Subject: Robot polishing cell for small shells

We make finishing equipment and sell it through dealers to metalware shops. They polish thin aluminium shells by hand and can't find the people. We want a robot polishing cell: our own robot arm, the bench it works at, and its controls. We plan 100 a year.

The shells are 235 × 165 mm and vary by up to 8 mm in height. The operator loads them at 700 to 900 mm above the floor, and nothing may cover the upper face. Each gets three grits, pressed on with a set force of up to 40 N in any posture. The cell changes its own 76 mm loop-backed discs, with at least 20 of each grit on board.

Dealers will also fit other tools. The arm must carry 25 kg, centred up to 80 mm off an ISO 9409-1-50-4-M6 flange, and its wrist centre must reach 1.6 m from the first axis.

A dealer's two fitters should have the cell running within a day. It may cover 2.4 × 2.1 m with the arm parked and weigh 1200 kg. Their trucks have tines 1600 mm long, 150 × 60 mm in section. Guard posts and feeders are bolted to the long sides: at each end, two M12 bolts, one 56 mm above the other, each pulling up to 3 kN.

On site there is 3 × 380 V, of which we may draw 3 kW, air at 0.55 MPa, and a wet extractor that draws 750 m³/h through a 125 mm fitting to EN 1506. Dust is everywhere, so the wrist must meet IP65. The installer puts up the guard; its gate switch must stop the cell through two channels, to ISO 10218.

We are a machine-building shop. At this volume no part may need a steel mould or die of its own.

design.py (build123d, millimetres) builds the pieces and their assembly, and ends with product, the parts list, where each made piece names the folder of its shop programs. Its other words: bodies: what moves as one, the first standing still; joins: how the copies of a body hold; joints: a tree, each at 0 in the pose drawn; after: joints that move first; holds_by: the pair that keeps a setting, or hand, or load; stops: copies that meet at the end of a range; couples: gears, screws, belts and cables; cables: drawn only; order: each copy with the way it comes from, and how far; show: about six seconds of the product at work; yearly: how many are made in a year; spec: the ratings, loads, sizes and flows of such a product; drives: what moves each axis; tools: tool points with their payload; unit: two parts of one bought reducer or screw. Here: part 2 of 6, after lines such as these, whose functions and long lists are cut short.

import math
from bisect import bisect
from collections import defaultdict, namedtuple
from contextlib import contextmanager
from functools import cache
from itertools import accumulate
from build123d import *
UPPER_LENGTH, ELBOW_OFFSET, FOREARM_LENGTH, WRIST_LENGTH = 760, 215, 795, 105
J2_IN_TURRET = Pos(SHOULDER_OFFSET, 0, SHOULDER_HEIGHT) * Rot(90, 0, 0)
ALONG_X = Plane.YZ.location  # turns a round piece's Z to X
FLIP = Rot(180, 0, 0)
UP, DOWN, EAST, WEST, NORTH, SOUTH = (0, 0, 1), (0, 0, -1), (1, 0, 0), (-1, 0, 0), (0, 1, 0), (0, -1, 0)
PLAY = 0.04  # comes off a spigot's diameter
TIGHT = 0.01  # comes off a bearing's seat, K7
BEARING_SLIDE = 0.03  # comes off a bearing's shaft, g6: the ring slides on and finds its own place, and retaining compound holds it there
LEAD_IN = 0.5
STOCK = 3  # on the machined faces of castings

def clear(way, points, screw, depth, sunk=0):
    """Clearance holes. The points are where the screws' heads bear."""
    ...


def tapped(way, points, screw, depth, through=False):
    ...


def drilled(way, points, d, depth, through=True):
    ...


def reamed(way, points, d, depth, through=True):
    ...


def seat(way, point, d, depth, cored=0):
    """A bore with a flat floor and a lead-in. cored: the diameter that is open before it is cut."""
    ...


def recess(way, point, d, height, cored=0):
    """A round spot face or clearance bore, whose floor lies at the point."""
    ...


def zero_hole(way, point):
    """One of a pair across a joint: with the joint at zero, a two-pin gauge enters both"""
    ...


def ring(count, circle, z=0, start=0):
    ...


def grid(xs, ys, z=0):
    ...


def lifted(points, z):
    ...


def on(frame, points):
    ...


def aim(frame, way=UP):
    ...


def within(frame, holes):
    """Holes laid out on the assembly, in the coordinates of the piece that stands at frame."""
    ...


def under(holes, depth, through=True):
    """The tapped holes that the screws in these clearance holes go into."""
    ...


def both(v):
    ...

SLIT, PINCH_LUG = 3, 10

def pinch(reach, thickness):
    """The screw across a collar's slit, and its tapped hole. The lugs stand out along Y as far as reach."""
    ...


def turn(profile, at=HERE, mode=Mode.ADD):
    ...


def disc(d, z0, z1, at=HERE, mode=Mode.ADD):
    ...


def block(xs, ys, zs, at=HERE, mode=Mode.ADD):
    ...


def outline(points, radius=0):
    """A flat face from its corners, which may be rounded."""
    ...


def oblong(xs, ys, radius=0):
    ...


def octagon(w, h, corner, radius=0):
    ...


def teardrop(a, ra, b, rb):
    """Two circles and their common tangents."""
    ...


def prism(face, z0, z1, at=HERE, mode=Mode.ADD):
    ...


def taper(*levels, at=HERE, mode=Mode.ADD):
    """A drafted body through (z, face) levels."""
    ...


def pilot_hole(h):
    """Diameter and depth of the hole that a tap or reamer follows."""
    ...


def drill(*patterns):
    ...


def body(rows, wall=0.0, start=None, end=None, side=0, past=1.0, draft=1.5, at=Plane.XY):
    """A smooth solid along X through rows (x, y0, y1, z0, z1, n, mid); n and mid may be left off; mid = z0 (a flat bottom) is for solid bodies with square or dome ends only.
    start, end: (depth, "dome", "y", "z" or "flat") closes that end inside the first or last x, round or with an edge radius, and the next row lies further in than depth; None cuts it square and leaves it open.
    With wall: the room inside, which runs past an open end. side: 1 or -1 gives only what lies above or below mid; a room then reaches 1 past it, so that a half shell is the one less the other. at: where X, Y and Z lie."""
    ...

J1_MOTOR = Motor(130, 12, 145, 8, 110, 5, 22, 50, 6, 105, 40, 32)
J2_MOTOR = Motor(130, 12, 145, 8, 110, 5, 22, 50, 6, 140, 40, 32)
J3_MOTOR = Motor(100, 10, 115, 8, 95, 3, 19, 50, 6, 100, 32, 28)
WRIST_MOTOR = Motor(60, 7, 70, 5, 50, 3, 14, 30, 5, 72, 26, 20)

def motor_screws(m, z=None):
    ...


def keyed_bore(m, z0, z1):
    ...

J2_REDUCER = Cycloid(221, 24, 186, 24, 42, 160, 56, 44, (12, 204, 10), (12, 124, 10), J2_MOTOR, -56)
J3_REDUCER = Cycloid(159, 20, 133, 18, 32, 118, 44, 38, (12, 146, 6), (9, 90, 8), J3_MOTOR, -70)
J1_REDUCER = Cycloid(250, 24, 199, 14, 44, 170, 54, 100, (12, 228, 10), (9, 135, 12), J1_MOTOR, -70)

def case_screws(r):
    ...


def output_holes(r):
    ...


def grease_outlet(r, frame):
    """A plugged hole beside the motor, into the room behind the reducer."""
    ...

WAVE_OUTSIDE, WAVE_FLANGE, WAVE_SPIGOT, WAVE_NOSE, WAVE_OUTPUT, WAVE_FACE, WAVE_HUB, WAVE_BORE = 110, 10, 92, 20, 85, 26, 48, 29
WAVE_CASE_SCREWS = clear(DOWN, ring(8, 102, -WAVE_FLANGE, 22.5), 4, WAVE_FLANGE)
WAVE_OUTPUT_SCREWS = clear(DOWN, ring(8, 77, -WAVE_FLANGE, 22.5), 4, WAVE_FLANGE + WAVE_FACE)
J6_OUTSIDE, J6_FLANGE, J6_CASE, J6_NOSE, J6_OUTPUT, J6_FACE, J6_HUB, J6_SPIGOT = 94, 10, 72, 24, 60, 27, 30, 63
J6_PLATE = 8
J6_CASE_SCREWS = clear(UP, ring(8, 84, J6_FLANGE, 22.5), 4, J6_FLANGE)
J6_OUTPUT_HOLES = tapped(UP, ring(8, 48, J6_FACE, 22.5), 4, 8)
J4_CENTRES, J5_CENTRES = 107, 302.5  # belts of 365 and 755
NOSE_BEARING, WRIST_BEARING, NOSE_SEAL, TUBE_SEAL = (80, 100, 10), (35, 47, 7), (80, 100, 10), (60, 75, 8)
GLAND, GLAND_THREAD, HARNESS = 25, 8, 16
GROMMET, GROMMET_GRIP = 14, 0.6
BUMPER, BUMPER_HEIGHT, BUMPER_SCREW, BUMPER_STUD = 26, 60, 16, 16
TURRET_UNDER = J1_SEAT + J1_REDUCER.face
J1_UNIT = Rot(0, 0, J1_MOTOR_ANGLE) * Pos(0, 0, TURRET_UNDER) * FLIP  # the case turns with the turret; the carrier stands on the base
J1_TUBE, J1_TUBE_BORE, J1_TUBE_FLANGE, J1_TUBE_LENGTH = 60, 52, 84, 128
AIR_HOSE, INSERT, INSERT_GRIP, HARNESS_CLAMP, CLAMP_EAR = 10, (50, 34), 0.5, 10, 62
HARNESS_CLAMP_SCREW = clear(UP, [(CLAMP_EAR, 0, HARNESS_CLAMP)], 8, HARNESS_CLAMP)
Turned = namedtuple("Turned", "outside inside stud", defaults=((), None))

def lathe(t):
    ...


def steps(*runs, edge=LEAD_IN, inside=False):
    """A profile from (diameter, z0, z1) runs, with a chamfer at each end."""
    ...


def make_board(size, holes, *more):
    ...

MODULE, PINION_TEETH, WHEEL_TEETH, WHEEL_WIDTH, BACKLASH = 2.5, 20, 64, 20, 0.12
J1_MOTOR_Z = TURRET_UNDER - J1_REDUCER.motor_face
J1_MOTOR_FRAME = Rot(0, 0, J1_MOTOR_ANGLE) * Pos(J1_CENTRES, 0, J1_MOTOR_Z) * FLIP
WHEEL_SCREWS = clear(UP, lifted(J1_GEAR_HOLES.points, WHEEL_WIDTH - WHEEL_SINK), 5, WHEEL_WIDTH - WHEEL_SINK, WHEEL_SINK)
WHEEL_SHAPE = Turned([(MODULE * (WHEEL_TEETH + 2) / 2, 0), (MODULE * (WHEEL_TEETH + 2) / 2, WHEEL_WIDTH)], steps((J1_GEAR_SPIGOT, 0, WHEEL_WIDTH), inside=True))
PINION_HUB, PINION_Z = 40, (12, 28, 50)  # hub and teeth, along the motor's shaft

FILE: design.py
PINION_SHAPE = Turned([(PINION_HUB / 2 - LEAD_IN, PINION_Z[0]), (PINION_HUB / 2, PINION_Z[0] + LEAD_IN), (PINION_HUB / 2, PINION_Z[1]), (MODULE * (PINION_TEETH + 2) / 2, PINION_Z[1]), (MODULE * (PINION_TEETH + 2) / 2, PINION_Z[2])],
                      steps((J1_MOTOR.shaft, PINION_Z[0], PINION_Z[2]), inside=True))
PINION_SET_SCREW = tapped(EAST, [(PINION_HUB / 2, 0, 20)], 5, 8, True)


def gear_outline(teeth):
    """Involute teeth at 20 degrees, the first on +X."""
    pitch, angle = MODULE * teeth / 2, math.radians(20)
    base, root, tip = pitch * math.cos(angle), pitch - 1.25 * MODULE, pitch + MODULE
    involute = lambda r: math.tan(a := math.acos(min(base / r, 1))) - a
    half = lambda r: (math.pi * MODULE / 2 - BACKLASH) / (2 * pitch) + involute(pitch) - involute(r)
    at = lambda r, a: Vector(r * math.cos(a), r * math.sin(a))
    start, edges = max(base, root), []
    radii = [start + (tip - start) * (k / 5) ** 1.5 for k in range(6)]
    for k in range(teeth):
        mid, step = 2 * math.pi * k / teeth, 2 * math.pi / teeth
        edges += [Edge.make_spline([at(r, mid + side * half(r)) for r in radii]) for side in (-1, 1)]
        edges += [Edge.make_line(at(root, mid + side * half(root)), at(start, mid + side * half(root))) for side in (-1, 1) if start > root]
        edges += [Edge.make_three_point_arc(at(tip, mid - half(tip)), at(tip, mid), at(tip, mid + half(tip))),
                  Edge.make_three_point_arc(at(root, mid + half(root)), at(root, mid + step / 2), at(root, mid + step - half(root)))]
    return Face(Wire(edges))


def make_j1_wheel():
    with BuildPart() as wheel:
        prism(gear_outline(WHEEL_TEETH), 0, WHEEL_WIDTH)
        turn([(0, 0), *WHEEL_SHAPE.inside, (0, WHEEL_WIDTH)], mode=Mode.SUBTRACT)
        drill(WHEEL_SCREWS)
    return wheel.part


def make_j1_pinion():
    with BuildPart() as pinion:
        prism(gear_outline(PINION_TEETH), *PINION_Z[1:])
        turn([(0, PINION_Z[0]), *PINION_SHAPE.outside[:3], (0, PINION_Z[1])])
        turn([(0, PINION_Z[0]), *PINION_SHAPE.inside, (0, PINION_Z[2])], mode=Mode.SUBTRACT)
        keyed_bore(J1_MOTOR, PINION_Z[0], PINION_Z[2])
        drill(PINION_SET_SCREW)
    return pinion.part


# ---------------------------------------------------------------- turret
TURRET_RADIUS, TURRET_RIM, GEAR_ROOM, GEAR_ROOM_TOP = 203, 290, 180, 312
J2_SEAT = 48
J2_UNIT = J2_IN_TURRET * Pos(0, 0, J2_SEAT)
J2_MOTOR_FRAME = J2_UNIT * Pos(0, 0, J2_REDUCER.motor_face)
J2_MOTOR_Z = J2_SEAT + J2_REDUCER.motor_face
DOME = [(124, J2_SEAT + STOCK), (131, 26), (133, 0), (129, -26), (119, -50), (106, -68)]  # radius, along J2
NECK = [(270, 30, 190, -120, 120, 2.4, 0), (300, 44, 200, -108, 112, 2.5, 0), (350, 66, 228, -74, 80, 3, 0), (410, 96, 270, -50, 58, 3, 0), (480, 120, 300, -42, 46, 3, 0)]  # height, fore and aft, across
NECK_HORN, NECK_HORN_WIDTH = [(114, 360), (192, 360), (142, 410), (122, 410)], 44  # the neck's hollow runs up behind the dome, and evens the walls there
UPRIGHT = Plane((0, 0, 0), x_dir=UP, z_dir=NORTH)
TONGUE = [(-287, 260, 293, -56, 56, 6, 0), (-265, 260, 293, -72, 72, 6, 0), (-170, 260, 293, -76, 76, 6, 0)]
HOOD_AT, HOOD_Z = -234, 288
HOOD_FRONT = HOOD_AT + 48
SPLITTER_BOLTS = grid(both(8), [-52])
TURRET_ZERO = zero_hole(NORTH, (0, TURRET_RADIUS, 277))
HOOD_BOLTS = [(-32, 0, 0), (30, -50, 0), (30, 50, 0)]
CLAMP_POST = (16, 8)  # a sleeve: diameter and length
HARNESS_CLAMP_AT = Pos(0, 0, J1_MOTOR_Z + CLAMP_POST[1]) * Rot(0, 0, -57)
CLAMP_POST_AT = on(HARNESS_CLAMP_AT, HARNESS_CLAMP_SCREW.points)[0][:2]
J1_PLUGS = tapped(UP, ring(2, 134, J1_MOTOR_Z + 8, 68), 10, J1_MOTOR_Z + 8 - GEAR_ROOM_TOP, True)  # the old grease comes out here
SIDE = aim(J2_IN_TURRET)
FAR_SIDE = aim(J2_IN_TURRET, DOWN)
J2_OUTLET = grease_outlet(J2_REDUCER, J2_MOTOR_FRAME)
DOME_ZERO = zero_hole(WEST, on(J2_IN_TURRET, [(-129, 0, 36)])[0])
TURRET_CUTS = [
    seat(DOWN, (0, 0, TURRET_UNDER), J1_REDUCER.spigot, J1_REDUCER.back + 3, GEAR_ROOM),
    tapped(DOWN, lifted(on(J1_UNIT, case_screws(J1_REDUCER).points), TURRET_UNDER), 10, 18),
    recess(UP, on(J1_MOTOR_FRAME, [(0, 0, 0)])[0], 166, 12),
    recess(UP, (0, 0, J1_MOTOR_Z), 90, 12),
    seat(UP, on(J1_MOTOR_FRAME, [(0, 0, 0)])[0], J1_MOTOR.pilot, J1_MOTOR.spigot + 1),
    recess(UP, on(J1_MOTOR_FRAME, [(0, 0, J1_MOTOR.reach + 4)])[0], 60, J1_MOTOR.reach - 2),  # for the pinion: it opens into the reducer's seat
    seat(UP, (0, 0, J1_MOTOR_Z), TUBE_SEAL[1], TUBE_SEAL[2]),
    recess(UP, (0, 0, GEAR_ROOM_TOP - 1), J1_TUBE + 4, J1_MOTOR_Z - GEAR_ROOM_TOP - TUBE_SEAL[2] + 1),
    tapped(UP, on(J1_MOTOR_FRAME, motor_screws(J1_MOTOR, 0).points), 8, 15),
    recess(UP, (*CLAMP_POST_AT, J1_MOTOR_Z), 24, 12),
    tapped(UP, [(*CLAMP_POST_AT, J1_MOTOR_Z)], HARNESS_CLAMP_SCREW.screw, 14.5),
    tapped(UP, on(Pos(HOOD_AT, 0, HOOD_Z), HOOD_BOLTS), 5, 11),
    tapped(UP, on(Pos(HOOD_AT, 0, HOOD_Z), SPLITTER_BOLTS), 4, 11),
    recess(SIDE, on(J2_UNIT, [(0, 0, 0)])[0], 2 * DOME[0][0] + 6, 12, 170),
    seat(SIDE, on(J2_UNIT, [(0, 0, 0)])[0], J2_REDUCER.spigot, J2_REDUCER.back + 2, 170),
    tapped(SIDE, on(J2_UNIT, lifted(case_screws(J2_REDUCER).points, 0)), 10, 18),
    recess(FAR_SIDE, on(J2_MOTOR_FRAME, [(0, 0, 0)])[0], 166, 6, 100),
    seat(FAR_SIDE, on(J2_MOTOR_FRAME, [(0, 0, 0)])[0], J2_MOTOR.pilot, J2_MOTOR.spigot + 1, 100),
    tapped(FAR_SIDE, on(J2_MOTOR_FRAME, motor_screws(J2_MOTOR, 0).points), 8, 15),
]


@cache
def turret_skin():
    motor = tuple(J1_MOTOR_FRAME.position)[:2]
    with BuildPart() as boss:
        prism(teardrop((-100, 0), 86, motor, 85), TURRET_RIM - 10, J1_MOTOR_Z + 12)
    with BuildPart() as turret:
        with BuildSketch(Plane.XZ):
            with BuildLine():
                Polyline((150, J1_MOTOR_Z + 4), (130, J1_MOTOR_Z + 12), (0, J1_MOTOR_Z + 12), (0, TURRET_UNDER - 9), (TURRET_RADIUS, TURRET_UNDER - 2), (TURRET_RADIUS, TURRET_RIM - 3), (TURRET_RADIUS - 3, TURRET_RIM), (186, TURRET_RIM + 3))
                RadiusArc((186, TURRET_RIM + 3), (150, J1_MOTOR_Z + 4), -60)
            make_face()
        revolve(axis=Axis.Z)
        add(boss.part)
        prism(outline([(-250, 200), (250, 200), (250, J1_MOTOR_Z + 1.5), (0, J1_MOTOR_Z + 7), (-250, J1_MOTOR_Z + 1.5)]), *both(250), ALONG_X, Mode.INTERSECT)  # draft from the parting
        add(body(NECK, at=UPRIGHT))
        add(body(TONGUE, at=Plane.XZ))
        prism(outline([(-300, -100), (-283.5, -100), (-286, 0), (-283.5, 100), (-300, 100)]), 200, 300, mode=Mode.SUBTRACT)
        with BuildSketch(Plane(J2_IN_TURRET * Plane.XZ.location)):
            with BuildLine():
                Spline(*DOME)
                Polyline(DOME[-1], (0, DOME[-1][1]), (0, DOME[0][1]), DOME[0])
            make_face()
        revolve(axis=Axis(J2_IN_TURRET))
        turn([(0, DOME[-1][1]), (94, DOME[-1][1]), (91, J2_MOTOR_Z - 9), (85, J2_MOTOR_Z - 3), (50, J2_MOTOR_Z - 3), (49, 0), (56, 14), (62, 19), (84, 25), (86, J2_SEAT + STOCK), (0, J2_SEAT + STOCK)], J2_IN_TURRET, Mode.SUBTRACT)
        taper((150, oblong((-135, -95), (266, 290), 5)), (190, oblong((-132, -98), (268, 288), 5)), at=Plane.XZ.location)  # lugs on the rim
        taper(*((y, oblong((180, TURRET_RADIUS + x), (TURRET_UNDER + 3 - z, TURRET_RIM + 2 + z), 5)) for y, x, z in ((-18, 7, 0), (0, 9, 1), (18, 7, 0))), at=Plane.XZ.location)
    return turret.part


@cache
def turret_core():
    """The gear room and the ring room under the dome, with the neck's hollow."""
    with BuildPart() as horn:
        prism(outline(NECK_HORN), *both(NECK_HORN_WIDTH / 2), Plane.XZ.location)
        fillet(horn.edges(), 5)
    with BuildPart() as core:
        turn([(134, TURRET_UNDER - 12), (190, TURRET_UNDER - 12), (189, TURRET_RIM - 12), (176, TURRET_RIM - 2), (166, 312), (150, 326), (136, 326)])
        disc(2 * 84, TURRET_UNDER - 14, J1_MOTOR_Z, Pos(*tuple(J1_MOTOR_FRAME.position)[:2]), Mode.SUBTRACT)
        taper((300, oblong((137, 176), both(48), 12)), (348, oblong((132, 205), both(48), 12)), (372, oblong((110, 215), both(42), 12)))
        add(horn.part)
        turn([(0, TURRET_UNDER - 12), (GEAR_ROOM / 2, TURRET_UNDER - 12), (GEAR_ROOM / 2 - 1, GEAR_ROOM_TOP - 4), (GEAR_ROOM / 2 - 5, GEAR_ROOM_TOP), (0, GEAR_ROOM_TOP)])
    return core.part


def make_turret():
    with BuildPart() as turret:
        add(turret_skin())
        add(turret_core(), mode=Mode.SUBTRACT)
        block(both(400), both(400), (200, TURRET_UNDER), mode=Mode.SUBTRACT)
        block((-320, HOOD_FRONT), both(TURRET_RADIUS), (HOOD_Z, HOOD_Z + 12), mode=Mode.SUBTRACT)
        drill(J1_PLUGS, TURRET_ZERO, *J2_OUTLET, *TURRET_CUTS, DOME_ZERO)
    return turret.part


COLLAR, COLLAR_LUG, COLLAR_LUGS = 62, 41, FLIP * Pos(0, 0, -HARNESS_CLAMP)  # the lugs point along -Y
COLLAR_PINCH = pinch(COLLAR_LUG, HARNESS_CLAMP)
COLLAR_HOLES = [HARNESS_CLAMP_SCREW, *(within(COLLAR_LUGS.inverse(), h) for h in COLLAR_PINCH)]


def make_harness_clamp():  # a slit collar, drawn as it squeezes the rubber insert
    with BuildPart() as clamp:
        with BuildSketch():
            add(teardrop((0, 0), COLLAR / 2, (CLAMP_EAR, 0), 10))
            add(oblong(both(PINCH_LUG), (-COLLAR_LUG, 0), 2))
            Circle((INSERT[0] - INSERT_GRIP) / 2, mode=Mode.SUBTRACT)
            add(oblong(both(SLIT / 2), (-COLLAR_LUG - 1, 0)), mode=Mode.SUBTRACT)
        extrude(amount=HARNESS_CLAMP)
        drill(*COLLAR_HOLES)
    return clamp.part


def make_clamp_post():
    with BuildPart() as sleeve:
        disc(CLAMP_POST[0], 0, CLAMP_POST[1])
        disc(HARNESS_CLAMP_SCREW.screw + 0.4, 0, CLAMP_POST[1], mode=Mode.SUBTRACT)
    return sleeve.part


HOOD_SCREWS = clear(UP, lifted(HOOD_BOLTS, 6), 5, 6, 60)
SPLITTER_SCREWS = clear(UP, lifted(SPLITTER_BOLTS, 4), 4, 4)


SPLITTER_FACE, SPLITTER_PLUGS, M12_PLUG = -20, [(-10, 11), (10, 11), (0, 28)], (15, 45)  # J1, J2, and the lead to the base
HOOD_NOTCH = (32, 36)  # open below: the hood goes on over the plugged leads


def make_splitter():  # with its three plugs
    with BuildPart() as splitter:
        prism(oblong(both(20), (-58, SPLITTER_FACE), 2), 0, 4)
        prism(oblong(both(20), (-45, SPLITTER_FACE), 2), 4, 38)
        for x, z in SPLITTER_PLUGS:
            disc(M12_PLUG[0], 0, M12_PLUG[1], Pos(x, SPLITTER_FACE, z) * Rot(-90, 0, 0))
        drill(SPLITTER_SCREWS)
    return splitter.part


def hood_outline(less=0):
    return outline([(46 - less, less - 68), (46 - less, 68 - less), (less - 24, 68 - less), (less - 50, 44 - less / 2), (less - 50, less / 2 - 44), (less - 24, less - 68)], 10 - less)


def make_turret_hood():
    """Covers the plugs at which the J1 and J2 leads leave the harness."""
    slope = Pos(0, 0, 48) * Rot(0, -10, 0)
    with BuildPart() as room:
        prism(hood_outline(3), 0, 70)
        block(both(100), both(100), (-3, 60), slope, Mode.SUBTRACT)
        for x, y, _ in HOOD_BOLTS:
            disc(16, 0, 70, Pos(x, y), Mode.SUBTRACT)
    with BuildPart() as hood:
        prism(hood_outline(), 0, 70)
        block(both(100), both(100), (0, 60), slope, Mode.SUBTRACT)
        fillet(hood.faces().sort_by(Axis.Z)[-1].edges(), 4)
        add(room.part, mode=Mode.SUBTRACT)
        prism(oblong(both(HOOD_NOTCH[0] / 2), (-10, HOOD_NOTCH[1]), 8), -70, -60, Plane.XZ.location, Mode.SUBTRACT)
        drill(HOOD_SCREWS)
    return hood.part


# ---------------------------------------------------------------- upper arm
UPPER_FACE, UPPER_WALL, UPPER_PARTING = 100, 8, 170
UPPER_ROWS = [(x, y0, y1, z0, z1, n, UPPER_PARTING) for x, y0, y1, z0, z1, n in [
    (-104, -100, 106, 104, 238, 3.2), (5, -100, 116, 104, 240, 3.2), (80, -68, 142, 104, 244, 3.1), (190, -8, 160, 105, 246, 3), (350, 10, 152, 108, 242, 3),
    (536, 6, 134, 107, 232, 3), (640, -22, 120, 105, 224, 3), (710, -66, 104, 104, 218, 3.2), (756, -82, 88, 104, 214, 3.5), (843, -82, 84, 104, 212, 3.5)]]
UPPER_ENDS = dict(start=(104, "z"), end=(83, "z"))
POCKETS = [((0, 2), 79, (88, 68), 32, 134), ((UPPER_LENGTH, 1), 64, (648, 50), 34, 129)]  # the two circles, and the floor
POCKET_RING, POCKET_RINGS = [(8, -4), (10, 6), (15, 6), (18, -4)], [((32, 88, 208), -78), ((662, 79, 176), -100)]  # cast on each pocket's back wall: section; place and heading
CREASE = [(712, -72), (642, -19), (531, 51), (417, 94), (301, 127), (215, 146)]
UPPER_PADS = [(185, 88, 250), (560, 70, 236)]  # for a hose clip
UPPER_GLANDS = [(228, 104, UPPER_FACE), (518, 92, UPPER_FACE), (270, 106, UPPER_FACE), (476, 96, UPPER_FACE)]  # harness in and out, air hose in and out
BUMPER_AT = (658, 9, UPPER_FACE)  # meets one of the elbow's two lugs if J3 overruns
J3_SEAT = 60
J3_IN_UPPER = Pos(UPPER_LENGTH, 0, J3_SEAT)
J2_ARM_SCREWS = clear(UP, lifted(output_holes(J2_REDUCER).points, 131), 10, 131 - J2_SEAT - J2_REDUCER.face, 6)
J3_ARM_SCREWS = clear(UP, lifted(on(J3_IN_UPPER, output_holes(J3_REDUCER).points), 126), 8, 126 - J3_SEAT - J3_REDUCER.face, 6)
GREASE_PLUGS = tapped(DOWN, [(0, 0, J2_SEAT + J2_REDUCER.face), (UPPER_LENGTH, 0, J3_SEAT + J3_REDUCER.face)], 10, 31, True)  # inlets
UPPER_CUTS = [
    seat(DOWN, (0, 0, UPPER_FACE), J2_REDUCER.output, J2_SEAT + J2_REDUCER.face - UPPER_FACE),
    seat(DOWN, (UPPER_LENGTH, 0, UPPER_FACE), J3_REDUCER.output, J3_SEAT + J3_REDUCER.face - UPPER_FACE),
    GREASE_PLUGS, tapped(DOWN, UPPER_GLANDS, GLAND, 22, True), tapped(DOWN, [BUMPER_AT], BUMPER_SCREW, BUMPER_STUD + 1),
    J2_ARM_SCREWS, J3_ARM_SCREWS,
]
CLIP_HOLES = [tapped(UP, [(x, y + dy, z) for dy in both(22)], 8, 24, True) for x, y, z in UPPER_PADS]
UPPER_DRAINS = [drilled(UP, h.points, pilot_hole(h)[0], h.points[0][2] - UPPER_FACE) for h in CLIP_HOLES]  # on through the inner wall
UPPER_ZEROS = [zero_hole(NORTH, (x, r, UPPER_FACE + 6)) for x, r in ((0, 94), (UPPER_LENGTH, 76))]  # J2, J3


@cache
def upper_arm_skin():
    with BuildPart() as crease:
        with BuildSketch(Plane.XY.offset(UPPER_PARTING + 36)):
            with BuildLine():
                front, back = Spline(*CREASE), Spline(*[(x + 1, y + 5) for x, y in CREASE])
                Line(front @ 0, back @ 0)
                Line(front @ 1, back @ 1)
            make_face()
        extrude(amount=80, dir=UP)
        add(body(UPPER_ROWS, 1.2, **UPPER_ENDS), mode=Mode.SUBTRACT)
    with BuildPart() as arm:
        add(body(UPPER_ROWS, **UPPER_ENDS))
        add(crease.part, mode=Mode.SUBTRACT)
        raw = UPPER_FACE - STOCK
        turn([(0, raw), (93, raw), (96, 150), (0, 150)])
        turn([(0, raw), (75, raw), (78, 150), (0, 150)], Pos(UPPER_LENGTH, 0))
        for (x, y, _), r in [*((p, 19) for p in UPPER_GLANDS), (BUMPER_AT, BUMPER_SCREW)]:
            turn([(0, raw), (r, raw), (r + 2, 140), (0, 140)], Pos(x, y))
        for x, y, z in UPPER_PADS:
            taper((z - 35, oblong(both(12), both(35), 11)), (z + 2, oblong(both(10), both(33), 9)), at=Pos(x, y))
    return arm.part


def pocket(a, ra, b, rb, floor, more=0, top=270, mode=Mode.ADD):
    taper((floor - more, teardrop(a, ra - 7 + more, b, rb - 7 + more)), (floor + 4, teardrop(a, ra - 3 + more, b, rb - 3 + more)), (top, teardrop(a, ra + 1 + more, b, rb + 1 + more)), mode=mode)


@cache
def upper_arm_core():
    """The hollow between the pockets, and the ports by which its core is held."""
    with BuildPart() as core:
        add(body(UPPER_ROWS, UPPER_WALL, **UPPER_ENDS))
        block((84, 660), both(200), (100, 260), mode=Mode.INTERSECT)
        for shape in POCKETS:
            pocket(*shape, more=UPPER_WALL, mode=Mode.SUBTRACT)
        disc(2 * BUMPER_SCREW + 2, 100, 132, Pos(*BUMPER_AT[:2]), Mode.SUBTRACT)
        for (_, _, (x, y), _, _), way in zip(POCKETS, (1, -1)):
            disc(40, 0, 60 * way, Pos(x, y, UPPER_PARTING + 5) * ALONG_X)
        for shape in POCKETS:
            pocket(*shape)
        for at, heading in POCKET_RINGS:
            turn(POCKET_RING, Pos(*at) * Rot(0, 0, heading) * ALONG_X, Mode.SUBTRACT)
    return core.part


def make_upper_arm():
    with BuildPart() as arm:
        add(upper_arm_skin())
        add(upper_arm_core(), mode=Mode.SUBTRACT)
        block((-200, 900), both(200), (80, UPPER_FACE), mode=Mode.SUBTRACT)
        for x, y, z in UPPER_PADS:
            block(both(14), both(40), (0, 5), Pos(x, y, z), Mode.SUBTRACT)
        drill(*UPPER_DRAINS, *CLIP_HOLES, *UPPER_ZEROS, *UPPER_CUTS)
    return arm.part


# ---------------------------------------------------------------- elbow
J3_UNIT = Pos(0, 0, J3_SEAT)
J3_MOTOR_FRAME = J3_UNIT * Pos(0, 0, J3_REDUCER.motor_face)
J3_MOTOR_Z = J3_SEAT + J3_REDUCER.motor_face
J3_OUTLET = grease_outlet(J3_REDUCER, J3_MOTOR_FRAME)
J4_AXIS = Pos(0, ELBOW_OFFSET, 0) * ALONG_X * Rot(0, 0, -90)  # Z along J4, X toward its motor
ELBOW_BACK, J4_SEAT, BELT_CASE_FRONT, ELBOW_NOSE, ELBOW_RADIUS = 98, 142, 151, 283, 72
J4_UNIT = J4_AXIS * Pos(0, 0, J4_SEAT)
J4_MOTOR_FRAME = J4_UNIT * Pos(J4_CENTRES, 0, 0) * FLIP
MOTOR_PLATE, BELT_TAKE_UP, BELT_CASE_END = (80, 86, 6), 4, 159
WINDOW, WINDOW_SEAL = (68, 62, 9), (3, 3, 2)  # for the J4 motor: length, width, corner; its foam seal: width, height, and the rebate's depth. The plate covers the seal over the whole take-up
MOTOR_PLATE_BOLTS = grid(both(14.5), both(37.5))
BELT_COVER_BOLTS = [*grid([BELT_CASE_END - 10], both(44)), (0, 65, 0), (-65, 0, 0), *grid(both(30), [-58])]
SIDE_PAD = 78
SIDE_COVER = Pos(205, ELBOW_OFFSET - 5, SIDE_PAD)
SIDE_COVER_BOLTS = grid(both(64), both(64))
VALVE_BOARD, VALVE_BOARD_HOLES = (70, 110), grid(both(30), both(35))
ELBOW_NECK = [(20, -70, 70, -44, 50, 3, 0), (120, -58, 46, -44, 50, 3, 0), (170, -56, 40, -44, 50, 3, 0), (295, -42, 46, -42, 50, 3, 0)]
NECK_ANGLE = 40
NECK_PLANE = Plane(Rot(0, 0, NECK_ANGLE))
ELBOW_GLANDS = on(Rot(0, 0, NECK_ANGLE), [(152, -26, -48), (150, 10, -48)])  # harness, air hose

J3_RANGE, J3_OVERRUN = (-85, 160), 3  # the stop acts 4 degrees before the forearm would meet the turret
BUMPER_FROM_J3 = Vector(BUMPER_AT[0] - UPPER_LENGTH, BUMPER_AT[1])
BUMPER_ANGLE, BUMPER_SPAN = math.degrees(math.atan2(BUMPER_FROM_J3.Y, BUMPER_FROM_J3.X)) + 90, math.degrees(math.asin(BUMPER / 2 / BUMPER_FROM_J3.length))  # on the elbow, with J3 at zero
# Ribs on the barrel: the angle of a face, the rib's width from it, and its outer radius. The first two are the stop's lugs.
ELBOW_RIBS = [(BUMPER_ANGLE - J3_RANGE[0] + J3_OVERRUN + BUMPER_SPAN, 26, 112), (BUMPER_ANGLE - J3_RANGE[1] - J3_OVERRUN - BUMPER_SPAN, -22, 110), (72, -16, 104)]
ELBOW_PADS = [(128, 40), (186, 30)]  # for a hose clip: place and length
ELBOW_PAD_HOLES = tapped(NORTH, [(x, ELBOW_OFFSET + 83, z) for x, _ in ELBOW_PADS for z in (-22, 36)], 5, 8)
ELBOW_ZEROS = [zero_hole(WEST, (-87.5, 0, 50)), zero_hole(DOWN, (ELBOW_NOSE - 8, ELBOW_OFFSET, 1 - ELBOW_RADIUS))]  # J3, J4
ELBOW_CUTS = [
    seat(UP, (0, 0, J3_SEAT), J3_REDUCER.spigot, J3_REDUCER.back + 2, 120),
    tapped(UP, lifted(case_screws(J3_REDUCER).points, J3_SEAT), 6, 13),
    tapped(UP, on(SIDE_COVER, SIDE_COVER_BOLTS), 5, 11),
    tapped(UP, on(SIDE_COVER, VALVE_BOARD_HOLES), 3, 7),
    recess(DOWN, (0, 0, J3_MOTOR_Z), 134, 6, 84),
    seat(DOWN, (0, 0, J3_MOTOR_Z), J3_MOTOR.pilot, J3_MOTOR.spigot + 1, 84),
    tapped(DOWN, on(J3_MOTOR_FRAME, motor_screws(J3_MOTOR, 0).points), 8, 17),
    *(recess(DOWN, p, 40, 5) for p in ELBOW_GLANDS),
    tapped(DOWN, ELBOW_GLANDS, GLAND, 20, True),
    recess(WEST, on(J4_UNIT, [(0, 0, 0)])[0], WAVE_OUTSIDE + 2, 5, 84),
    seat(WEST, on(J4_UNIT, [(0, 0, 0)])[0], WAVE_SPIGOT, WAVE_FACE + 1, 84),
    tapped(WEST, on(J4_UNIT, lifted(WAVE_CASE_SCREWS.points, 0)), 4, 11),
    tapped(WEST, on(J4_MOTOR_FRAME, MOTOR_PLATE_BOLTS), 4, BELT_CASE_FRONT - J4_SEAT + 4, True),
    tapped(WEST, on(J4_AXIS * Pos(0, 0, ELBOW_BACK), BELT_COVER_BOLTS), 4, 10),
    seat(EAST, (ELBOW_NOSE, ELBOW_OFFSET, 0), NOSE_BEARING[1] - TIGHT, NOSE_BEARING[2] + NOSE_SEAL[2] + 1, 84),
    recess(EAST, (ELBOW_NOSE - 30, ELBOW_OFFSET, 0), 92, 9, 84),
]
POCKET_END = J4_CENTRES + (MOTOR_PLATE[0] + BELT_TAKE_UP + 1) / 2
MOTOR_POCKET = outline([(42, -44.5), (POCKET_END - 15, -44.5), (POCKET_END, -33), (POCKET_END, 33), (POCKET_END - 15, 44.5), (42, 44.5)], 9)


def motor_window(more=0):
    return Pos(J4_CENTRES, 0) * oblong(both(WINDOW[0] / 2 + more), both(WINDOW[1] / 2 + more), WINDOW[2] + more)


def belt_case_outline(less=0):
    """Seen along J4, with X toward the motor."""
    with BuildSketch() as case:
        Circle(ELBOW_RADIUS - less)
        add(outline([(0, less - 58), (BELT_CASE_END - less, less - 53), (BELT_CASE_END - less, 53 - less), (0, 58 - less)], 9))
    return case.face()


@cache
def elbow_skin():
    with BuildPart() as housing:
        prism(belt_case_outline(), ELBOW_BACK - 10, BELT_CASE_FRONT + 10, J4_AXIS)
        draft = [(-160, ELBOW_BACK - 2), (0, ELBOW_BACK - 6), (160, ELBOW_BACK - 2), (160, BELT_CASE_FRONT), (0, BELT_CASE_FRONT + 4), (-160, BELT_CASE_FRONT)]
        prism(outline(draft), *both(100), J4_AXIS * Plane.XZ.location, Mode.INTERSECT)
        turn([(0, BELT_CASE_FRONT - 5), (ELBOW_RADIUS - 1, BELT_CASE_FRONT - 5), (ELBOW_RADIUS - 1, ELBOW_NOSE + 2), (0, ELBOW_NOSE + 5)], J4_AXIS)
    with BuildPart() as elbow:
        add(housing.part)
        turn([(0, -50), (80, -50), (86, -44), (89, 0), (87, J3_SEAT + STOCK), (0, J3_SEAT + STOCK)])
        add(body(ELBOW_NECK, at=NECK_PLANE))
        taper((-12, oblong(both(74), both(50), 14)), (0, oblong(both(77), both(75.5), 14)), (SIDE_PAD + STOCK, oblong(both(75), both(73.5), 12)), at=SIDE_COVER * Pos(0, 0, -SIDE_PAD))
        taper(*((z, teardrop(ELBOW_GLANDS[0][:2], r, ELBOW_GLANDS[1][:2], r)) for z, r in ((-51, 18), (-15, 20))))
        for angle, width, r in ELBOW_RIBS:
            low, high = sorted((0, width))
            taper(*((z, oblong((74, r - less), (low + less, high - less), 4)) for z, less in ((-30, 1), (0, 0), (J3_SEAT - 3, 1.6))), at=Rot(0, 0, angle))
        for x, length in ELBOW_PADS:
            taper((-38, oblong(both(length / 2 - 2), (52, 80), 4)), (0, oblong(both(length / 2), (52, 84), 4)), (52, oblong(both(length / 2 - 2), (52, 81), 4)), at=Pos(x, ELBOW_OFFSET))
        turn([(0, -50), (75, -50), (73, J3_MOTOR_Z - 7), (69, J3_MOTOR_Z - 3), (42, J3_MOTOR_Z - 3), (41, 0), (44, 30), (50, 38), (59, 43), (60, J3_SEAT + STOCK), (0, J3_SEAT + STOCK)], mode=Mode.SUBTRACT)
    return elbow.part


def belt_room_outline():
    with BuildSketch() as room:
        Circle(58.5)
        add(outline([(0, -50), (BELT_CASE_END - 25, -47), (BELT_CASE_END - 7, -33.5), (BELT_CASE_END - 7, 33.5), (BELT_CASE_END - 25, 47), (0, 50)], 9))
    return room.face()


@cache
def elbow_core():
    """The belt room, the J4 bore, and the harness's way up the neck to the side cover."""
    with BuildPart() as way:
        add(body(ELBOW_NECK, 7, at=NECK_PLANE))
        block((102, 262), both(100), both(100), NECK_PLANE.location, Mode.INTERSECT)
        block((0, J4_SEAT + 26), (ELBOW_OFFSET - 66, 400), both(100), mode=Mode.SUBTRACT)
        prism(outline([(118, -90), (J4_SEAT - 6, -90), (J4_SEAT - 6, -50), (104, -50), (106, -64), (118, -74)]), *both(17), Pos(0, ELBOW_OFFSET))
    with BuildPart() as core:
        prism(belt_room_outline(), ELBOW_BACK - 30, J4_SEAT - STOCK, J4_AXIS)
        turn([(0, J4_SEAT - 5), (42, J4_SEAT - 5), (42, J4_SEAT + 24), (63, J4_SEAT + 30), (63, ELBOW_NOSE - 32), (42, ELBOW_NOSE - 26), (42, ELBOW_NOSE + 35), (0, ELBOW_NOSE + 37)], J4_AXIS)
        add(way.part)
        taper((-45, oblong((-34, 44), (-27, 22), 14)), (STOCK, oblong((-35, 45), (-28, 23), 14)), (25, oblong((-33, 43), (-26, 21), 14)), at=SIDE_COVER)
    return core.part


def make_elbow():
    with BuildPart() as elbow:
        add(elbow_skin())
        add(elbow_core(), mode=Mode.SUBTRACT)
        disc(190, J3_SEAT, J3_SEAT + 6, mode=Mode.SUBTRACT)
        block(both(80), both(80), (0, 6), SIDE_COVER, Mode.SUBTRACT)
        block((-80, BELT_CASE_END + 7), both(76), (ELBOW_BACK - 12, ELBOW_BACK), J4_AXIS, Mode.SUBTRACT)
        disc(150, ELBOW_NOSE, ELBOW_NOSE + 8, J4_AXIS, Mode.SUBTRACT)
        prism(MOTOR_POCKET, J4_SEAT - 5, J4_SEAT, J4_AXIS, Mode.SUBTRACT)
        prism(motor_window(WINDOW_SEAL[0]), J4_SEAT, J4_SEAT + WINDOW_SEAL[2], J4_AXIS, Mode.SUBTRACT)
        prism(motor_window(), J4_SEAT, BELT_CASE_FRONT + 5, J4_AXIS, Mode.SUBTRACT)
        drill(*J3_OUTLET, ELBOW_PAD_HOLES, *ELBOW_ZEROS, *ELBOW_CUTS)
    return elbow.part


def make_window_seal():  # the motor plate squeezes it by a third
    width, height, rebate = WINDOW_SEAL
    with BuildPart() as seal:
        prism(motor_window(width), rebate - height, rebate)
        prism(motor_window(), rebate - height, rebate, mode=Mode.SUBTRACT)
    return seal.part


BELT_COVER_SCREWS = clear(DOWN, lifted(BELT_COVER_BOLTS, -8), 4, 8, 4)


def make_belt_cover():
    with BuildPart() as cover:
        prism(belt_case_outline(), -10, 0)
        turn([(0, -32), (36, -32), (50, -26), (58, -10), (0, -10)])
        prism(belt_room_outline(), -6, 0, mode=Mode.SUBTRACT)
        turn([(0, -29), (35, -29), (48, -23.5), (55, -9), (55, -5), (0, -5)], mode=Mode.SUBTRACT)
        drill(BELT_COVER_SCREWS)
    return cover.part


SIDE_COVER_HEIGHT, SIDE_COVER_FLANGE = 110, 8
SIDE_COVER_SCREWS = clear(UP, lifted(SIDE_COVER_BOLTS, SIDE_COVER_FLANGE - 1), 5, SIDE_COVER_FLANGE - 1, 2)


@cache
def side_cover_skin():
    with BuildPart() as cover:
        taper((0, octagon(148, 148, 36, 16)), (SIDE_COVER_HEIGHT - 5, octagon(142, 142, 35, 16)), (SIDE_COVER_HEIGHT - 1.5, octagon(139, 139, 34, 15)), (SIDE_COVER_HEIGHT, octagon(132, 132, 32, 13)))
        taper((-STOCK, oblong(both(75), both(75), 12)), (SIDE_COVER_FLANGE, oblong(both(74.5), both(74.5), 12)))
    return cover.part


def side_cover_core():
    with BuildPart() as core:
        taper((-28, octagon(135, 135, 32.5, 12)), (-STOCK, octagon(139, 139, 33.5, 12)), (SIDE_COVER_HEIGHT - 9, octagon(133, 133, 32.5, 12)), (SIDE_COVER_HEIGHT - 4.5, octagon(124, 124, 30, 9)))
    return core.part


def make_elbow_side_cover():
    with BuildPart() as cover:
        add(side_cover_skin())
        add(side_cover_core(), mode=Mode.SUBTRACT)
        block(both(100), both(100), (-10, 0), mode=Mode.SUBTRACT)
        drill(SIDE_COVER_SCREWS)
    return cover.part


def make_valve_board():
    return make_board(VALVE_BOARD, VALVE_BOARD_HOLES)


MOTOR_PLATE_SCREWS = clear(UP, lifted(MOTOR_PLATE_BOLTS, MOTOR_PLATE[2]), 4, MOTOR_PLATE[2])
MOTOR_PLATE_HOLES = [tapped(UP, motor_screws(WRIST_MOTOR, MOTOR_PLATE[2]).points, 5, MOTOR_PLATE[2], True)]


def make_motor_plate():  # slotted to tension the belt
    with BuildPart() as plate:
        with BuildSketch():
            add(octagon(MOTOR_PLATE[0], MOTOR_PLATE[1], 16))
            Circle(WRIST_MOTOR.pilot / 2 + 0.15, mode=Mode.SUBTRACT)
            with Locations(*MOTOR_PLATE_BOLTS):
                SlotCenterToCenter(BELT_TAKE_UP, 4.5, mode=Mode.SUBTRACT)
        extrude(amount=MOTOR_PLATE[2])
        drill(*MOTOR_PLATE_HOLES)
    return plate.part


# ---------------------------------------------------------------- forearm
FOREARM_ROOT, FOREARM_SIDE, FORK, COVER_WALL = 296, 72, 53, 4.5
J4_FACE = J4_SEAT + WAVE_FACE
# The shaft's end must pass the nose bearing, so a hub, put on from behind, widens it to the wave unit's output.
SHAFT_END, J4_HUB_SINK, SHAFT_PILOT = J4_FACE + 14, 5.5, 4
SHAFT_FLANGE, SHAFT_SPIGOT, SHAFT_BORE, J4_TUBE = 130, 70, 56, 27
J4_HUB_SHAPE = Turned(steps((WAVE_HUB - PLAY, J4_FACE - SHAFT_PILOT, J4_FACE), (WAVE_OUTPUT - PLAY, J4_FACE, SHAFT_END)),
                      steps((WAVE_BORE, J4_FACE - SHAFT_PILOT, SHAFT_END - SHAFT_PILOT - 1), (WAVE_HUB, SHAFT_END - SHAFT_PILOT - 1, SHAFT_END), inside=True))
J4_HUB_SCREWS = clear(DOWN, ring(8, 66, J4_FACE + J4_HUB_SINK), 5, SHAFT_END - J4_FACE - J4_HUB_SINK, J4_HUB_SINK)
J4_HUB_HOLES = [J4_HUB_SCREWS, under(WAVE_OUTPUT_SCREWS._replace(points=lifted(WAVE_OUTPUT_SCREWS.points, J4_SEAT - WAVE_FLANGE)), SHAFT_END - J4_FACE)]
SHAFT_SHAPE = Turned(steps((WAVE_HUB - PLAY, SHAFT_END - SHAFT_PILOT, SHAFT_END), (NOSE_BEARING[0] - 2, SHAFT_END, ELBOW_NOSE - 23), (NOSE_BEARING[0] - BEARING_SLIDE, ELBOW_NOSE - 22, ELBOW_NOSE + 1), (SHAFT_FLANGE, ELBOW_NOSE + 1, FOREARM_ROOT), (SHAFT_SPIGOT - PLAY, FOREARM_ROOT, FOREARM_ROOT + 4)),
                     steps((J4_TUBE, SHAFT_END - SHAFT_PILOT, J4_FACE + 20), (SHAFT_BORE, J4_FACE + 20, FOREARM_ROOT + 4), inside=True))
SHAFT_SCREWS = clear(DOWN, ring(8, 113, FOREARM_ROOT - 5, 22.5), 6, 5, 7)
J4_TUBE_SCREWS = clear(UP, ring(3, 40, J4_FACE + 24), 4, 4)
SHAFT_HOLES = [SHAFT_SCREWS, under(J4_HUB_SCREWS, 13, False), under(J4_TUBE_SCREWS, 10)]
SHAFT_ZERO = zero_hole(SOUTH, (0, -SHAFT_FLANGE / 2, FOREARM_ROOT - 6))
J4_TUBE_SHAPE = Turned(steps((J4_TUBE - 0.1, ELBOW_BACK + 4, J4_FACE + 20), (52, J4_FACE + 20, J4_FACE + 24)), steps((J4_TUBE - 4, ELBOW_BACK + 4, J4_FACE + 24), inside=True))


def make_j4_hub():
    with BuildPart() as hub:
        lathe(J4_HUB_SHAPE)
        drill(*J4_HUB_HOLES)
    return hub.part


def make_forearm_shaft():
    with BuildPart() as shaft:
        lathe(SHAFT_SHAPE)
        drill(*SHAFT_HOLES, SHAFT_ZERO)
    return shaft.part


def make_j4_cable_tube():
    with BuildPart() as sleeve:
        lathe(J4_TUBE_SHAPE)
        drill(J4_TUBE_SCREWS)
    return sleeve.part


FOREARM_ROWS = [(x, y0, y1, z0, z1, n, 0) for x, y0, y1, z0, z1, n in [
    (FOREARM_ROOT - STOCK, -66, 66, -66, 66, 2.1), (316, -64, 84, -82, 86, 2.9), (342, -46, 114, -94, 102, 4.5), (385, -22, 122, -96, 108, 5), (450, -8, 123, -96, 112, 5.5),
    (560, -6, 113, -96, 112, 5.5), (650, -24, 97, -96, 112, 5.5), (720, -56, 82, -97, 113, 5.5), (790, -74, 74, -98, 113, 5.5), (869, -74, 74, -98, 113, 5.5)]]
FOREARM_END = dict(end=(74, "z"))
SLOT_TIP, SLOT_SLOPE = 660, 0.65  # on the axis; it opens backward toward the top
J5_AT = Pos(FOREARM_LENGTH, 0, 0)
J5_MOTOR_ANGLE = 167.5
J5_UNIT = J5_AT * Rot(0, 0, J5_MOTOR_ANGLE) * Pos(0, 0, FOREARM_SIDE) * FLIP
J5_MOTOR_FRAME = J5_UNIT * Pos(J5_CENTRES, 0, 0) * FLIP
COVER_BOLTS = [(372, -8), (372, 100), (444, 10), (444, 105), (600, 2), (604, 92), (728, -43), (728, 65)]
TRUNNION, TRUNNION_FLANGE, TRUNNION_BORE, WRIST_SIDE = 40, 64, 27, 50
TRUNNION_FLOAT = 1  # between its shoulder and the bearing: the wave unit alone locates the wrist along J5
TRUNNION_SCREWS = clear(DOWN, ring(4, 52, -FOREARM_SIDE - 5, 45), 4, 5)
TRUNNION_SHAPE = Turned(steps((TRUNNION_FLANGE, -FOREARM_SIDE - 5, -FOREARM_SIDE), (TRUNNION - PLAY, -FOREARM_SIDE, -WRIST_SIDE - TRUNNION_FLOAT), (WRIST_BEARING[0] - BEARING_SLIDE, -WRIST_SIDE - TRUNNION_FLOAT, WRIST_BEARING[2] - WRIST_SIDE)),
                        steps((TRUNNION_BORE, -FOREARM_SIDE - 5, WRIST_BEARING[2] - WRIST_SIDE), inside=True))
FAR_WINDOW = ((392, 545), (30, 82), 14)
# Tooling holes under the covers and the trunnion's flange: with that side up on the mill, a screw passes the upper wall and holds the lower one
TOOLING = {UP: [(352, 15), (565, 84), (FOREARM_LENGTH + 27, 0)], DOWN: [(352, 66), (562, 22), (FOREARM_LENGTH, 0)]}
TOOLING_HOLES = [drilled((0, 0, s * way[2]), lifted(points, s * way[2] * FOREARM_SIDE), d, FOREARM_SIDE - FORK + 4) for way, points in TOOLING.items() for s, d in ((1, 14), (-1, 6.6))]
FORK_PAD = ((772, 802), 78.5)  # on the edge of each cheek
FORK_ZERO = zero_hole(NORTH, (FOREARM_LENGTH, FORK_PAD[1] - 1.5, 62))
WRIST_PLUG_AT = Pos(585, 48, -FOREARM_SIDE) * FLIP  # where the J6 motor's own lead meets the harness, under the cable cover
WRIST_PLUG, WRIST_PLUG_SCREWS = (50, 18, 16), clear(UP, grid([0], both(15), 4), 4, 4)
FOREARM_CUTS = [
    seat(UP, (FOREARM_LENGTH, 0, FOREARM_SIDE), WAVE_SPIGOT, FOREARM_SIDE - FORK + 1),
    tapped(UP, on(J5_UNIT, lifted(WAVE_CASE_SCREWS.points, 0)), 4, 11),
    tapped(UP, on(J5_MOTOR_FRAME, MOTOR_PLATE_BOLTS), 4, 9, True),
    *(tapped((0, 0, s), lifted(COVER_BOLTS[:5], s * FOREARM_SIDE), 4, 22, True) for s in (1, -1)),
    *(tapped((0, 0, s), lifted(COVER_BOLTS[5:], s * FOREARM_SIDE), 4, 10) for s in (1, -1)),
    seat(DOWN, (FOREARM_LENGTH, 0, -FOREARM_SIDE), TRUNNION, FOREARM_SIDE - FORK + 1),
    tapped(DOWN, on(J5_AT, lifted(TRUNNION_SCREWS.points, -FOREARM_SIDE)), 4, 10),
    tapped(DOWN, on(WRIST_PLUG_AT, lifted(WRIST_PLUG_SCREWS.points, 0)), 4, 9, True),
    seat(WEST, (FOREARM_ROOT, 0, 0), SHAFT_SPIGOT, 5, SHAFT_BORE),
    tapped(WEST, on(ALONG_X, lifted(SHAFT_SCREWS.points, FOREARM_ROOT)), 6, 13),
]


@cache
def forearm_body(wall=0):
    return body(FOREARM_ROWS, wall, **FOREARM_END)


def fork_slot(low=-30, high=140):
    """The wrist swings right round in it. Below low its end is plumb, which blunts the lip."""
    tip = SLOT_TIP - SLOT_SLOPE * low
    plan = Plane.XZ.offset(-low).location * Pos(tip + 200, 0) * Face(Wire([Edge.make_three_point_arc((FORK - 200, FORK), (-200, 0), (FORK - 200, -FORK)), *Wire.make_polygon([(FORK - 200, -FORK), (200, -FORK), (200, FORK), (FORK - 200, FORK)], close=False).edges()]))
    return Solid.extrude(plan, Vector(-SLOT_SLOPE * (high - low), high - low, 0)) + Solid.extrude(plan, Vector(0, -70, 0))


@cache
def forearm_skin():
    with BuildPart() as forearm:
        add(forearm_body())
        (x0, x1), y = FORK_PAD
        taper(*((z, oblong((x0 + less, x1 - less), (50, y - less), 4)) for z, less in ((-80, 2.2), (0, 0), (80, 2.2))))
        block((0, 900), both(200), both(FOREARM_SIDE + STOCK), mode=Mode.INTERSECT)
    return forearm.part


@cache
def forearm_core():
    """The motor's room, with the bore to J4 and a window in each side."""
    with BuildPart() as core:
        add(forearm_body(6.5))
        end = SLOT_TIP - 10
        prism(outline([(FOREARM_ROOT + 22, -100), (end + 100 * SLOT_SLOPE, -100), (end - 150 * SLOT_SLOPE, 150), (FOREARM_ROOT + 22, 150)]), *both(FOREARM_SIDE - 8), mode=Mode.INTERSECT)
        turn([(0, FOREARM_ROOT - 36), (SHAFT_BORE / 2, FOREARM_ROOT - 35), (SHAFT_BORE / 2, FOREARM_ROOT + 30), (0, FOREARM_ROOT + 30)], ALONG_X)
        taper((-12, oblong(both(35), both(32.5), 7)), (25, oblong(both(34), both(31.5), 7)), at=J5_MOTOR_FRAME)
        (x0, x1), (y0, y1), r = FAR_WINDOW
        taper((-FOREARM_SIDE - 25, oblong((x0 + 1, x1 - 1), (y0 + 1, y1 - 1), r)), (12 - FOREARM_SIDE, oblong(*FAR_WINDOW)))
    return core.part


def make_forearm():
    with BuildPart() as forearm:
        add(forearm_skin())
        add(fork_slot(), mode=Mode.SUBTRACT)
        add(forearm_core(), mode=Mode.SUBTRACT)
        block((FOREARM_ROOT, 900), both(200), both(FOREARM_SIDE), mode=Mode.INTERSECT)
        drill(*TOOLING_HOLES, *FOREARM_CUTS, FORK_ZERO)
    return forearm.part


GROMMETS = [(415, 46, -94.5), (415, 68, -94.5)]  # for the tool's cable and air hose
GROMMET_HOLES = [*(recess(DOWN, p, 20, 5) for p in GROMMETS), drilled(DOWN, GROMMETS, GROMMET, COVER_WALL + 1)]
# From the grommets the two lines run as one spiral behind the forearm, slide through an eye on the fork, and reach the tool in a bow. J5 and J6 ask for 250 mm more than the shortest way:
# the bow has 90 mm to spare, and the spiral gives 180 before its last turn nears the eye, and takes it back
SPIRAL_AT, SPIRAL, SPIRAL_TURNS, SPIRAL_PITCH = Pos(418, 22, -142) * ALONG_X * Rot(0, 0, -30), 70, 4, 18
HOSE_GUIDE, HOSE_GUIDE_AT, HOSE_GUIDE_BOSS = (22, 26), (738, 5, -96), 8  # bore and height; its seat; the cover's thickness there
HOSE_GUIDE_SCREW = clear(UP, lifted([HOSE_GUIDE_AT], HOSE_GUIDE_AT[2] + HOSE_GUIDE_BOSS), 4, HOSE_GUIDE_BOSS)
HOSE_GUIDE_HOLES = [recess(DOWN, HOSE_GUIDE_AT, 18, 5), drilled(DOWN, [HOSE_GUIDE_AT], HOSE_GUIDE_SCREW.d, HOSE_GUIDE_BOSS)]


def cover_screws(side):
    return clear((0, 0, side), lifted(COVER_BOLTS, side * (FOREARM_SIDE + 8)), 4, 8, 34 if side > 0 else 19)


@cache
def forearm_cover_skin(side):
    with BuildPart() as cover:
        add(forearm_body())
        block((0, 900), both(200), (side * (FOREARM_SIDE - STOCK), side * 130), mode=Mode.INTERSECT)
    return cover.part


@cache
def forearm_cover_core(side):
    with BuildPart() as room:
        add(forearm_body(COVER_WALL))
        block((0, 900), both(200), (side * (FOREARM_SIDE - 10), side * 130), mode=Mode.INTERSECT)
        for x, y in COVER_BOLTS:
            out = 1 if y > 50 else -1  # each boss runs on into the wall
            taper(*((side * z, oblong(both(r), sorted((-out * r, out * 40)), r - 1)) for z, r in ((60, 7.5), (120, 9.5))), at=Pos(x, y), mode=Mode.SUBTRACT)
        if side < 0:
            turn([(0, -5), (8, -5), (6, HOSE_GUIDE_BOSS), (0, HOSE_GUIDE_BOSS)], Pos(*HOSE_GUIDE_AT), Mode.SUBTRACT)
    return room.part


def make_forearm_cover(side):
    with BuildPart() as cover:
        add(forearm_cover_skin(side))
        add(forearm_cover_core(side), mode=Mode.SUBTRACT)
        block((0, 900), both(200), both(FOREARM_SIDE), mode=Mode.SUBTRACT)
        drill(cover_screws(side), *(GROMMET_HOLES + HOSE_GUIDE_HOLES) * (side < 0))
    return cover.part


def make_forearm_belt_cover():
    return make_forearm_cover(1)


def make_forearm_cable_cover():
    return make_forearm_cover(-1)


def make_trunnion():
    with BuildPart() as trunnion:
        lathe(TRUNNION_SHAPE)
        drill(TRUNNION_SCREWS)
    return trunnion.part


def make_wrist_plug():
    length, width, height = WRIST_PLUG
    with BuildPart() as plug:
        prism(oblong(both(length / 2), both(width / 2), 2), 0, height)
        prism(oblong(both(6), both(20), 3), 0, WRIST_PLUG_SCREWS.depth)
        drill(WRIST_PLUG_SCREWS)
    return plug.part


def make_cable_bush():  # its barb catches behind the trunnion
    r, end = TRUNNION_BORE / 2 - 0.1, WRIST_BEARING[2] - WRIST_SIDE + 0.2
    with BuildPart() as bush:
        turn([(r - 1.5, -FOREARM_SIDE - 5), (r - 0.5, -FOREARM_SIDE - 7), (r + 2.5, -FOREARM_SIDE - 7), (r + 2.5, -FOREARM_SIDE - 5), (r, -FOREARM_SIDE - 5), (r, end), (r + 0.9, end), (r - 0.3, end + 3), (r - 1.5, end + 3)])
    return bush.part


# ---------------------------------------------------------------- wrist
WRIST_BACK, WRIST_FRONT, WRIST_RADIUS, WRIST_BARREL, FLANGE_THICKNESS = -76, 58, 48, 58, 12
LEAD_GROOVE = (12, 39)  # width and floor: the J6 lead lies in it from the trunnion to the back, where it is plugged in under the cap
J5_FACE = FOREARM_SIDE - WAVE_FACE
J5_OUTPUT = Pos(0, 0, FOREARM_SIDE) * FLIP
J5_BOLTS = lifted(on(J5_OUTPUT, WAVE_OUTPUT_SCREWS.points), J5_FACE)
J6_UNIT = ALONG_X * Pos(0, 0, WRIST_FRONT + J6_PLATE)
J6_MOTOR_FRAME = ALONG_X * Pos(0, 0, WRIST_FRONT)
CAP_SCREWS = clear(DOWN, ring(4, 84, -4, 22.5), 4, 4, 4)
WRIST_ZERO = zero_hole(NORTH, (0, WRIST_BARREL - 1.5, 43))
WRIST_CUTS = [
    seat(UP, (0, 0, WRIST_SIDE), WAVE_OUTPUT, WRIST_SIDE - J5_FACE),
    tapped(UP, [p for p in J5_BOLTS if abs(p[1]) < WRIST_MOTOR.frame / 2], WAVE_OUTPUT_SCREWS.screw, 14, True),
    tapped(UP, [p for p in J5_BOLTS if abs(p[1]) > WRIST_MOTOR.frame / 2], WAVE_OUTPUT_SCREWS.screw, 11),
    seat(DOWN, (0, 0, -WRIST_SIDE), WRIST_BEARING[1] - TIGHT, WRIST_BEARING[2]),
    recess(DOWN, (0, 0, -31), 42, WRIST_SIDE - WRIST_BEARING[2] - 31),
    tapped(EAST, on(J6_MOTOR_FRAME, lifted(J6_CASE_SCREWS.points, 0)), 4, 9),
    tapped(WEST, on(ALONG_X, lifted(CAP_SCREWS.points, WRIST_BACK)), 4, 9),
]


@cache
def wrist_skin():
    side = WRIST_SIDE + STOCK
    with BuildPart() as wrist:
        turn([(0, -side), (WRIST_BARREL - 2, -side), (WRIST_BARREL, 0), (WRIST_BARREL - 2, side), (0, side)])
        disc(2 * WRIST_RADIUS, WRIST_BACK - STOCK, WRIST_FRONT + STOCK, ALONG_X)
    return wrist.part


@cache
def wrist_core():
    with BuildPart() as core:
        prism(outline([(34, 0), (32.5, 32.5), (-32.5, 32.5), (-34, 0), (-32.5, -32.5), (32.5, -32.5)], 9), WRIST_BACK - 30, WRIST_FRONT + 30, ALONG_X)
        prism(oblong(both(LEAD_GROOVE[0] / 2), (-LEAD_GROOVE[1], 0), 4), WRIST_BACK - 30, 0, ALONG_X)
    return core.part


def make_wrist_body():
    with BuildPart() as wrist:
        add(wrist_skin())
        add(wrist_core(), mode=Mode.SUBTRACT)
        block((WRIST_BACK, WRIST_FRONT), both(70), both(WRIST_SIDE), mode=Mode.INTERSECT)
        drill(*WRIST_CUTS, WRIST_ZERO)
    return wrist.part


CAP_SHAPE = Turned([(WRIST_RADIUS - 2, -8), (WRIST_RADIUS, -6), (WRIST_RADIUS, -LEAD_IN), (WRIST_RADIUS - LEAD_IN, 0)])
J6_PLATE_SHAPE = Turned(steps((2 * WRIST_RADIUS, 0, J6_PLATE)), steps((WRIST_MOTOR.pilot, 0, J6_PLATE - 2.5), (J6_SPIGOT, J6_PLATE - 2.5, J6_PLATE), inside=True))
J6_PLATE_HOLES = [clear(UP, lifted(J6_CASE_SCREWS.points, J6_PLATE), 4, J6_PLATE), tapped(UP, motor_screws(WRIST_MOTOR, J6_PLATE).points, 5, J6_PLATE, True)]
J6_PLATE_ZERO = zero_hole(EAST, (WRIST_RADIUS, 0, J6_PLATE / 2))


def make_wrist_cap():
    with BuildPart() as cap:
        lathe(CAP_SHAPE)
        drill(CAP_SCREWS)
    return cap.part


def make_j6_motor_plate():
    with BuildPart() as plate:
        lathe(J6_PLATE_SHAPE)
        drill(*J6_PLATE_HOLES, J6_PLATE_ZERO)
    return plate.part


# Tool flange to ISO 9409-1-50-4-M6; its face is z = 0. It is blind, and lies on an O-ring: it keeps the grease in the reducer and the dust out.
FLANGE, FLANGE_CIRCLE, FLANGE_PILOT, DOWEL = 63, 50, 31.5, 6
FLANGE_SHAPE = Turned(steps((J6_HUB - PLAY, -FLANGE_THICKNESS - 2, -FLANGE_THICKNESS), (FLANGE, -FLANGE_THICKNESS, 0)))
FLANGE_SCREWS = clear(UP, lifted(J6_OUTPUT_HOLES.points, -6), 4, FLANGE_THICKNESS - 6, 6)
TOOL_BOLTS = ring(4, FLANGE_CIRCLE, 0, 45)
FLANGE_HOLES = [FLANGE_SCREWS, tapped(UP, TOOL_BOLTS, 6, FLANGE_THICKNESS, True), reamed(UP, [(FLANGE_CIRCLE / 2, 0, 0)], DOWEL, 7, False),
                seat(UP, (0, 0, 0), FLANGE_PILOT, 6), recess(DOWN, (0, 0, -9), 12, 5)]  # the last clears the generator's end screw
FLANGE_ZERO = zero_hole(WEST, (-FLANGE / 2, 0, -FLANGE_THICKNESS / 2))


def make_tool_flange():
    with BuildPart() as flange:
        lathe(FLANGE_SHAPE)
        drill(*FLANGE_HOLES, FLANGE_ZERO)
    return flange.part


# ---------------------------------------------------------------- three-head tool
ADAPTER_LENGTH, BRACKET, HUB_LENGTH, HUB_FACE, HUB_CORNER = 31, 4, 76, 38, 52
HUB_Z = ADAPTER_LENGTH + BRACKET
HEADS = [Rot(0, 0, a) * Pos(HUB_FACE, 0, HUB_Z + HUB_LENGTH / 2) * Rot(0, 90, 0) for a in (0, 120, 240)]  # Z outward
PORT_SIDES = [Rot(0, 0, a) for a in (0, 180, 0)]  # head 2 has its ports on the other side, toward the valve block
FLOAT, ORBIT = 10, 5
HOUSING, HOUSING_LENGTH, HOUSING_FLOOR, HOUSING_BORE, GUIDES = 72, 74, 8, 42, 29
HOUSING_COLLAR, HOUSING_COLLAR_Z = 80, (52, 66)
GUIDE_ROD, BUSH, ROD_GRIP = (5, 50), (5, 10, 28), 0.02
CYLINDER, CYLINDER_TOP, PISTON = 29, 36, 16
SANDER, SANDER_Z, CLAMP_Z, CLAMP_THICKNESS = 40, (47, 112), 85, 10
PAD, PAD_Z = 76, (125, 137)
# The valve block lies behind the hub, midway between heads 1 and 2. Along its 96 mm stand three 14 mm sander valves, three 10 mm float valves and a 16 mm regulator, with the rod sides' small regulator behind it
VALVE_BLOCK_AT, VALVE_BLOCK_SIZE, VALVE_BLOCK_BOLTS = Rot(0, 0, 60) * Pos(74, 0) * FLIP, (56, 96, 42), grid([-10], both(20))

ADAPTER_SHAPE = Turned(steps((FLANGE_PILOT - PLAY, -5, 0), (FLANGE, 0, ADAPTER_LENGTH), (FLANGE_PILOT - PLAY, ADAPTER_LENGTH, HUB_Z + 4)), steps((20, -5, HUB_Z + 4), inside=True))
ADAPTER_HOLES = [clear(DOWN, TOOL_BOLTS, 6, ADAPTER_LENGTH), reamed(DOWN, [(FLANGE_CIRCLE / 2, 0, 0)], DOWEL, 8, False)]
HUB_SCREWS = clear(UP, lifted(TOOL_BOLTS, HUB_Z + 16), 6, 16, HUB_LENGTH - 16)
HOUSING_SCREWS = clear(UP, ring(4, 2 * GUIDES, HOUSING_FLOOR, 45), 4, HOUSING_FLOOR, HOUSING_LENGTH - HOUSING_FLOOR)
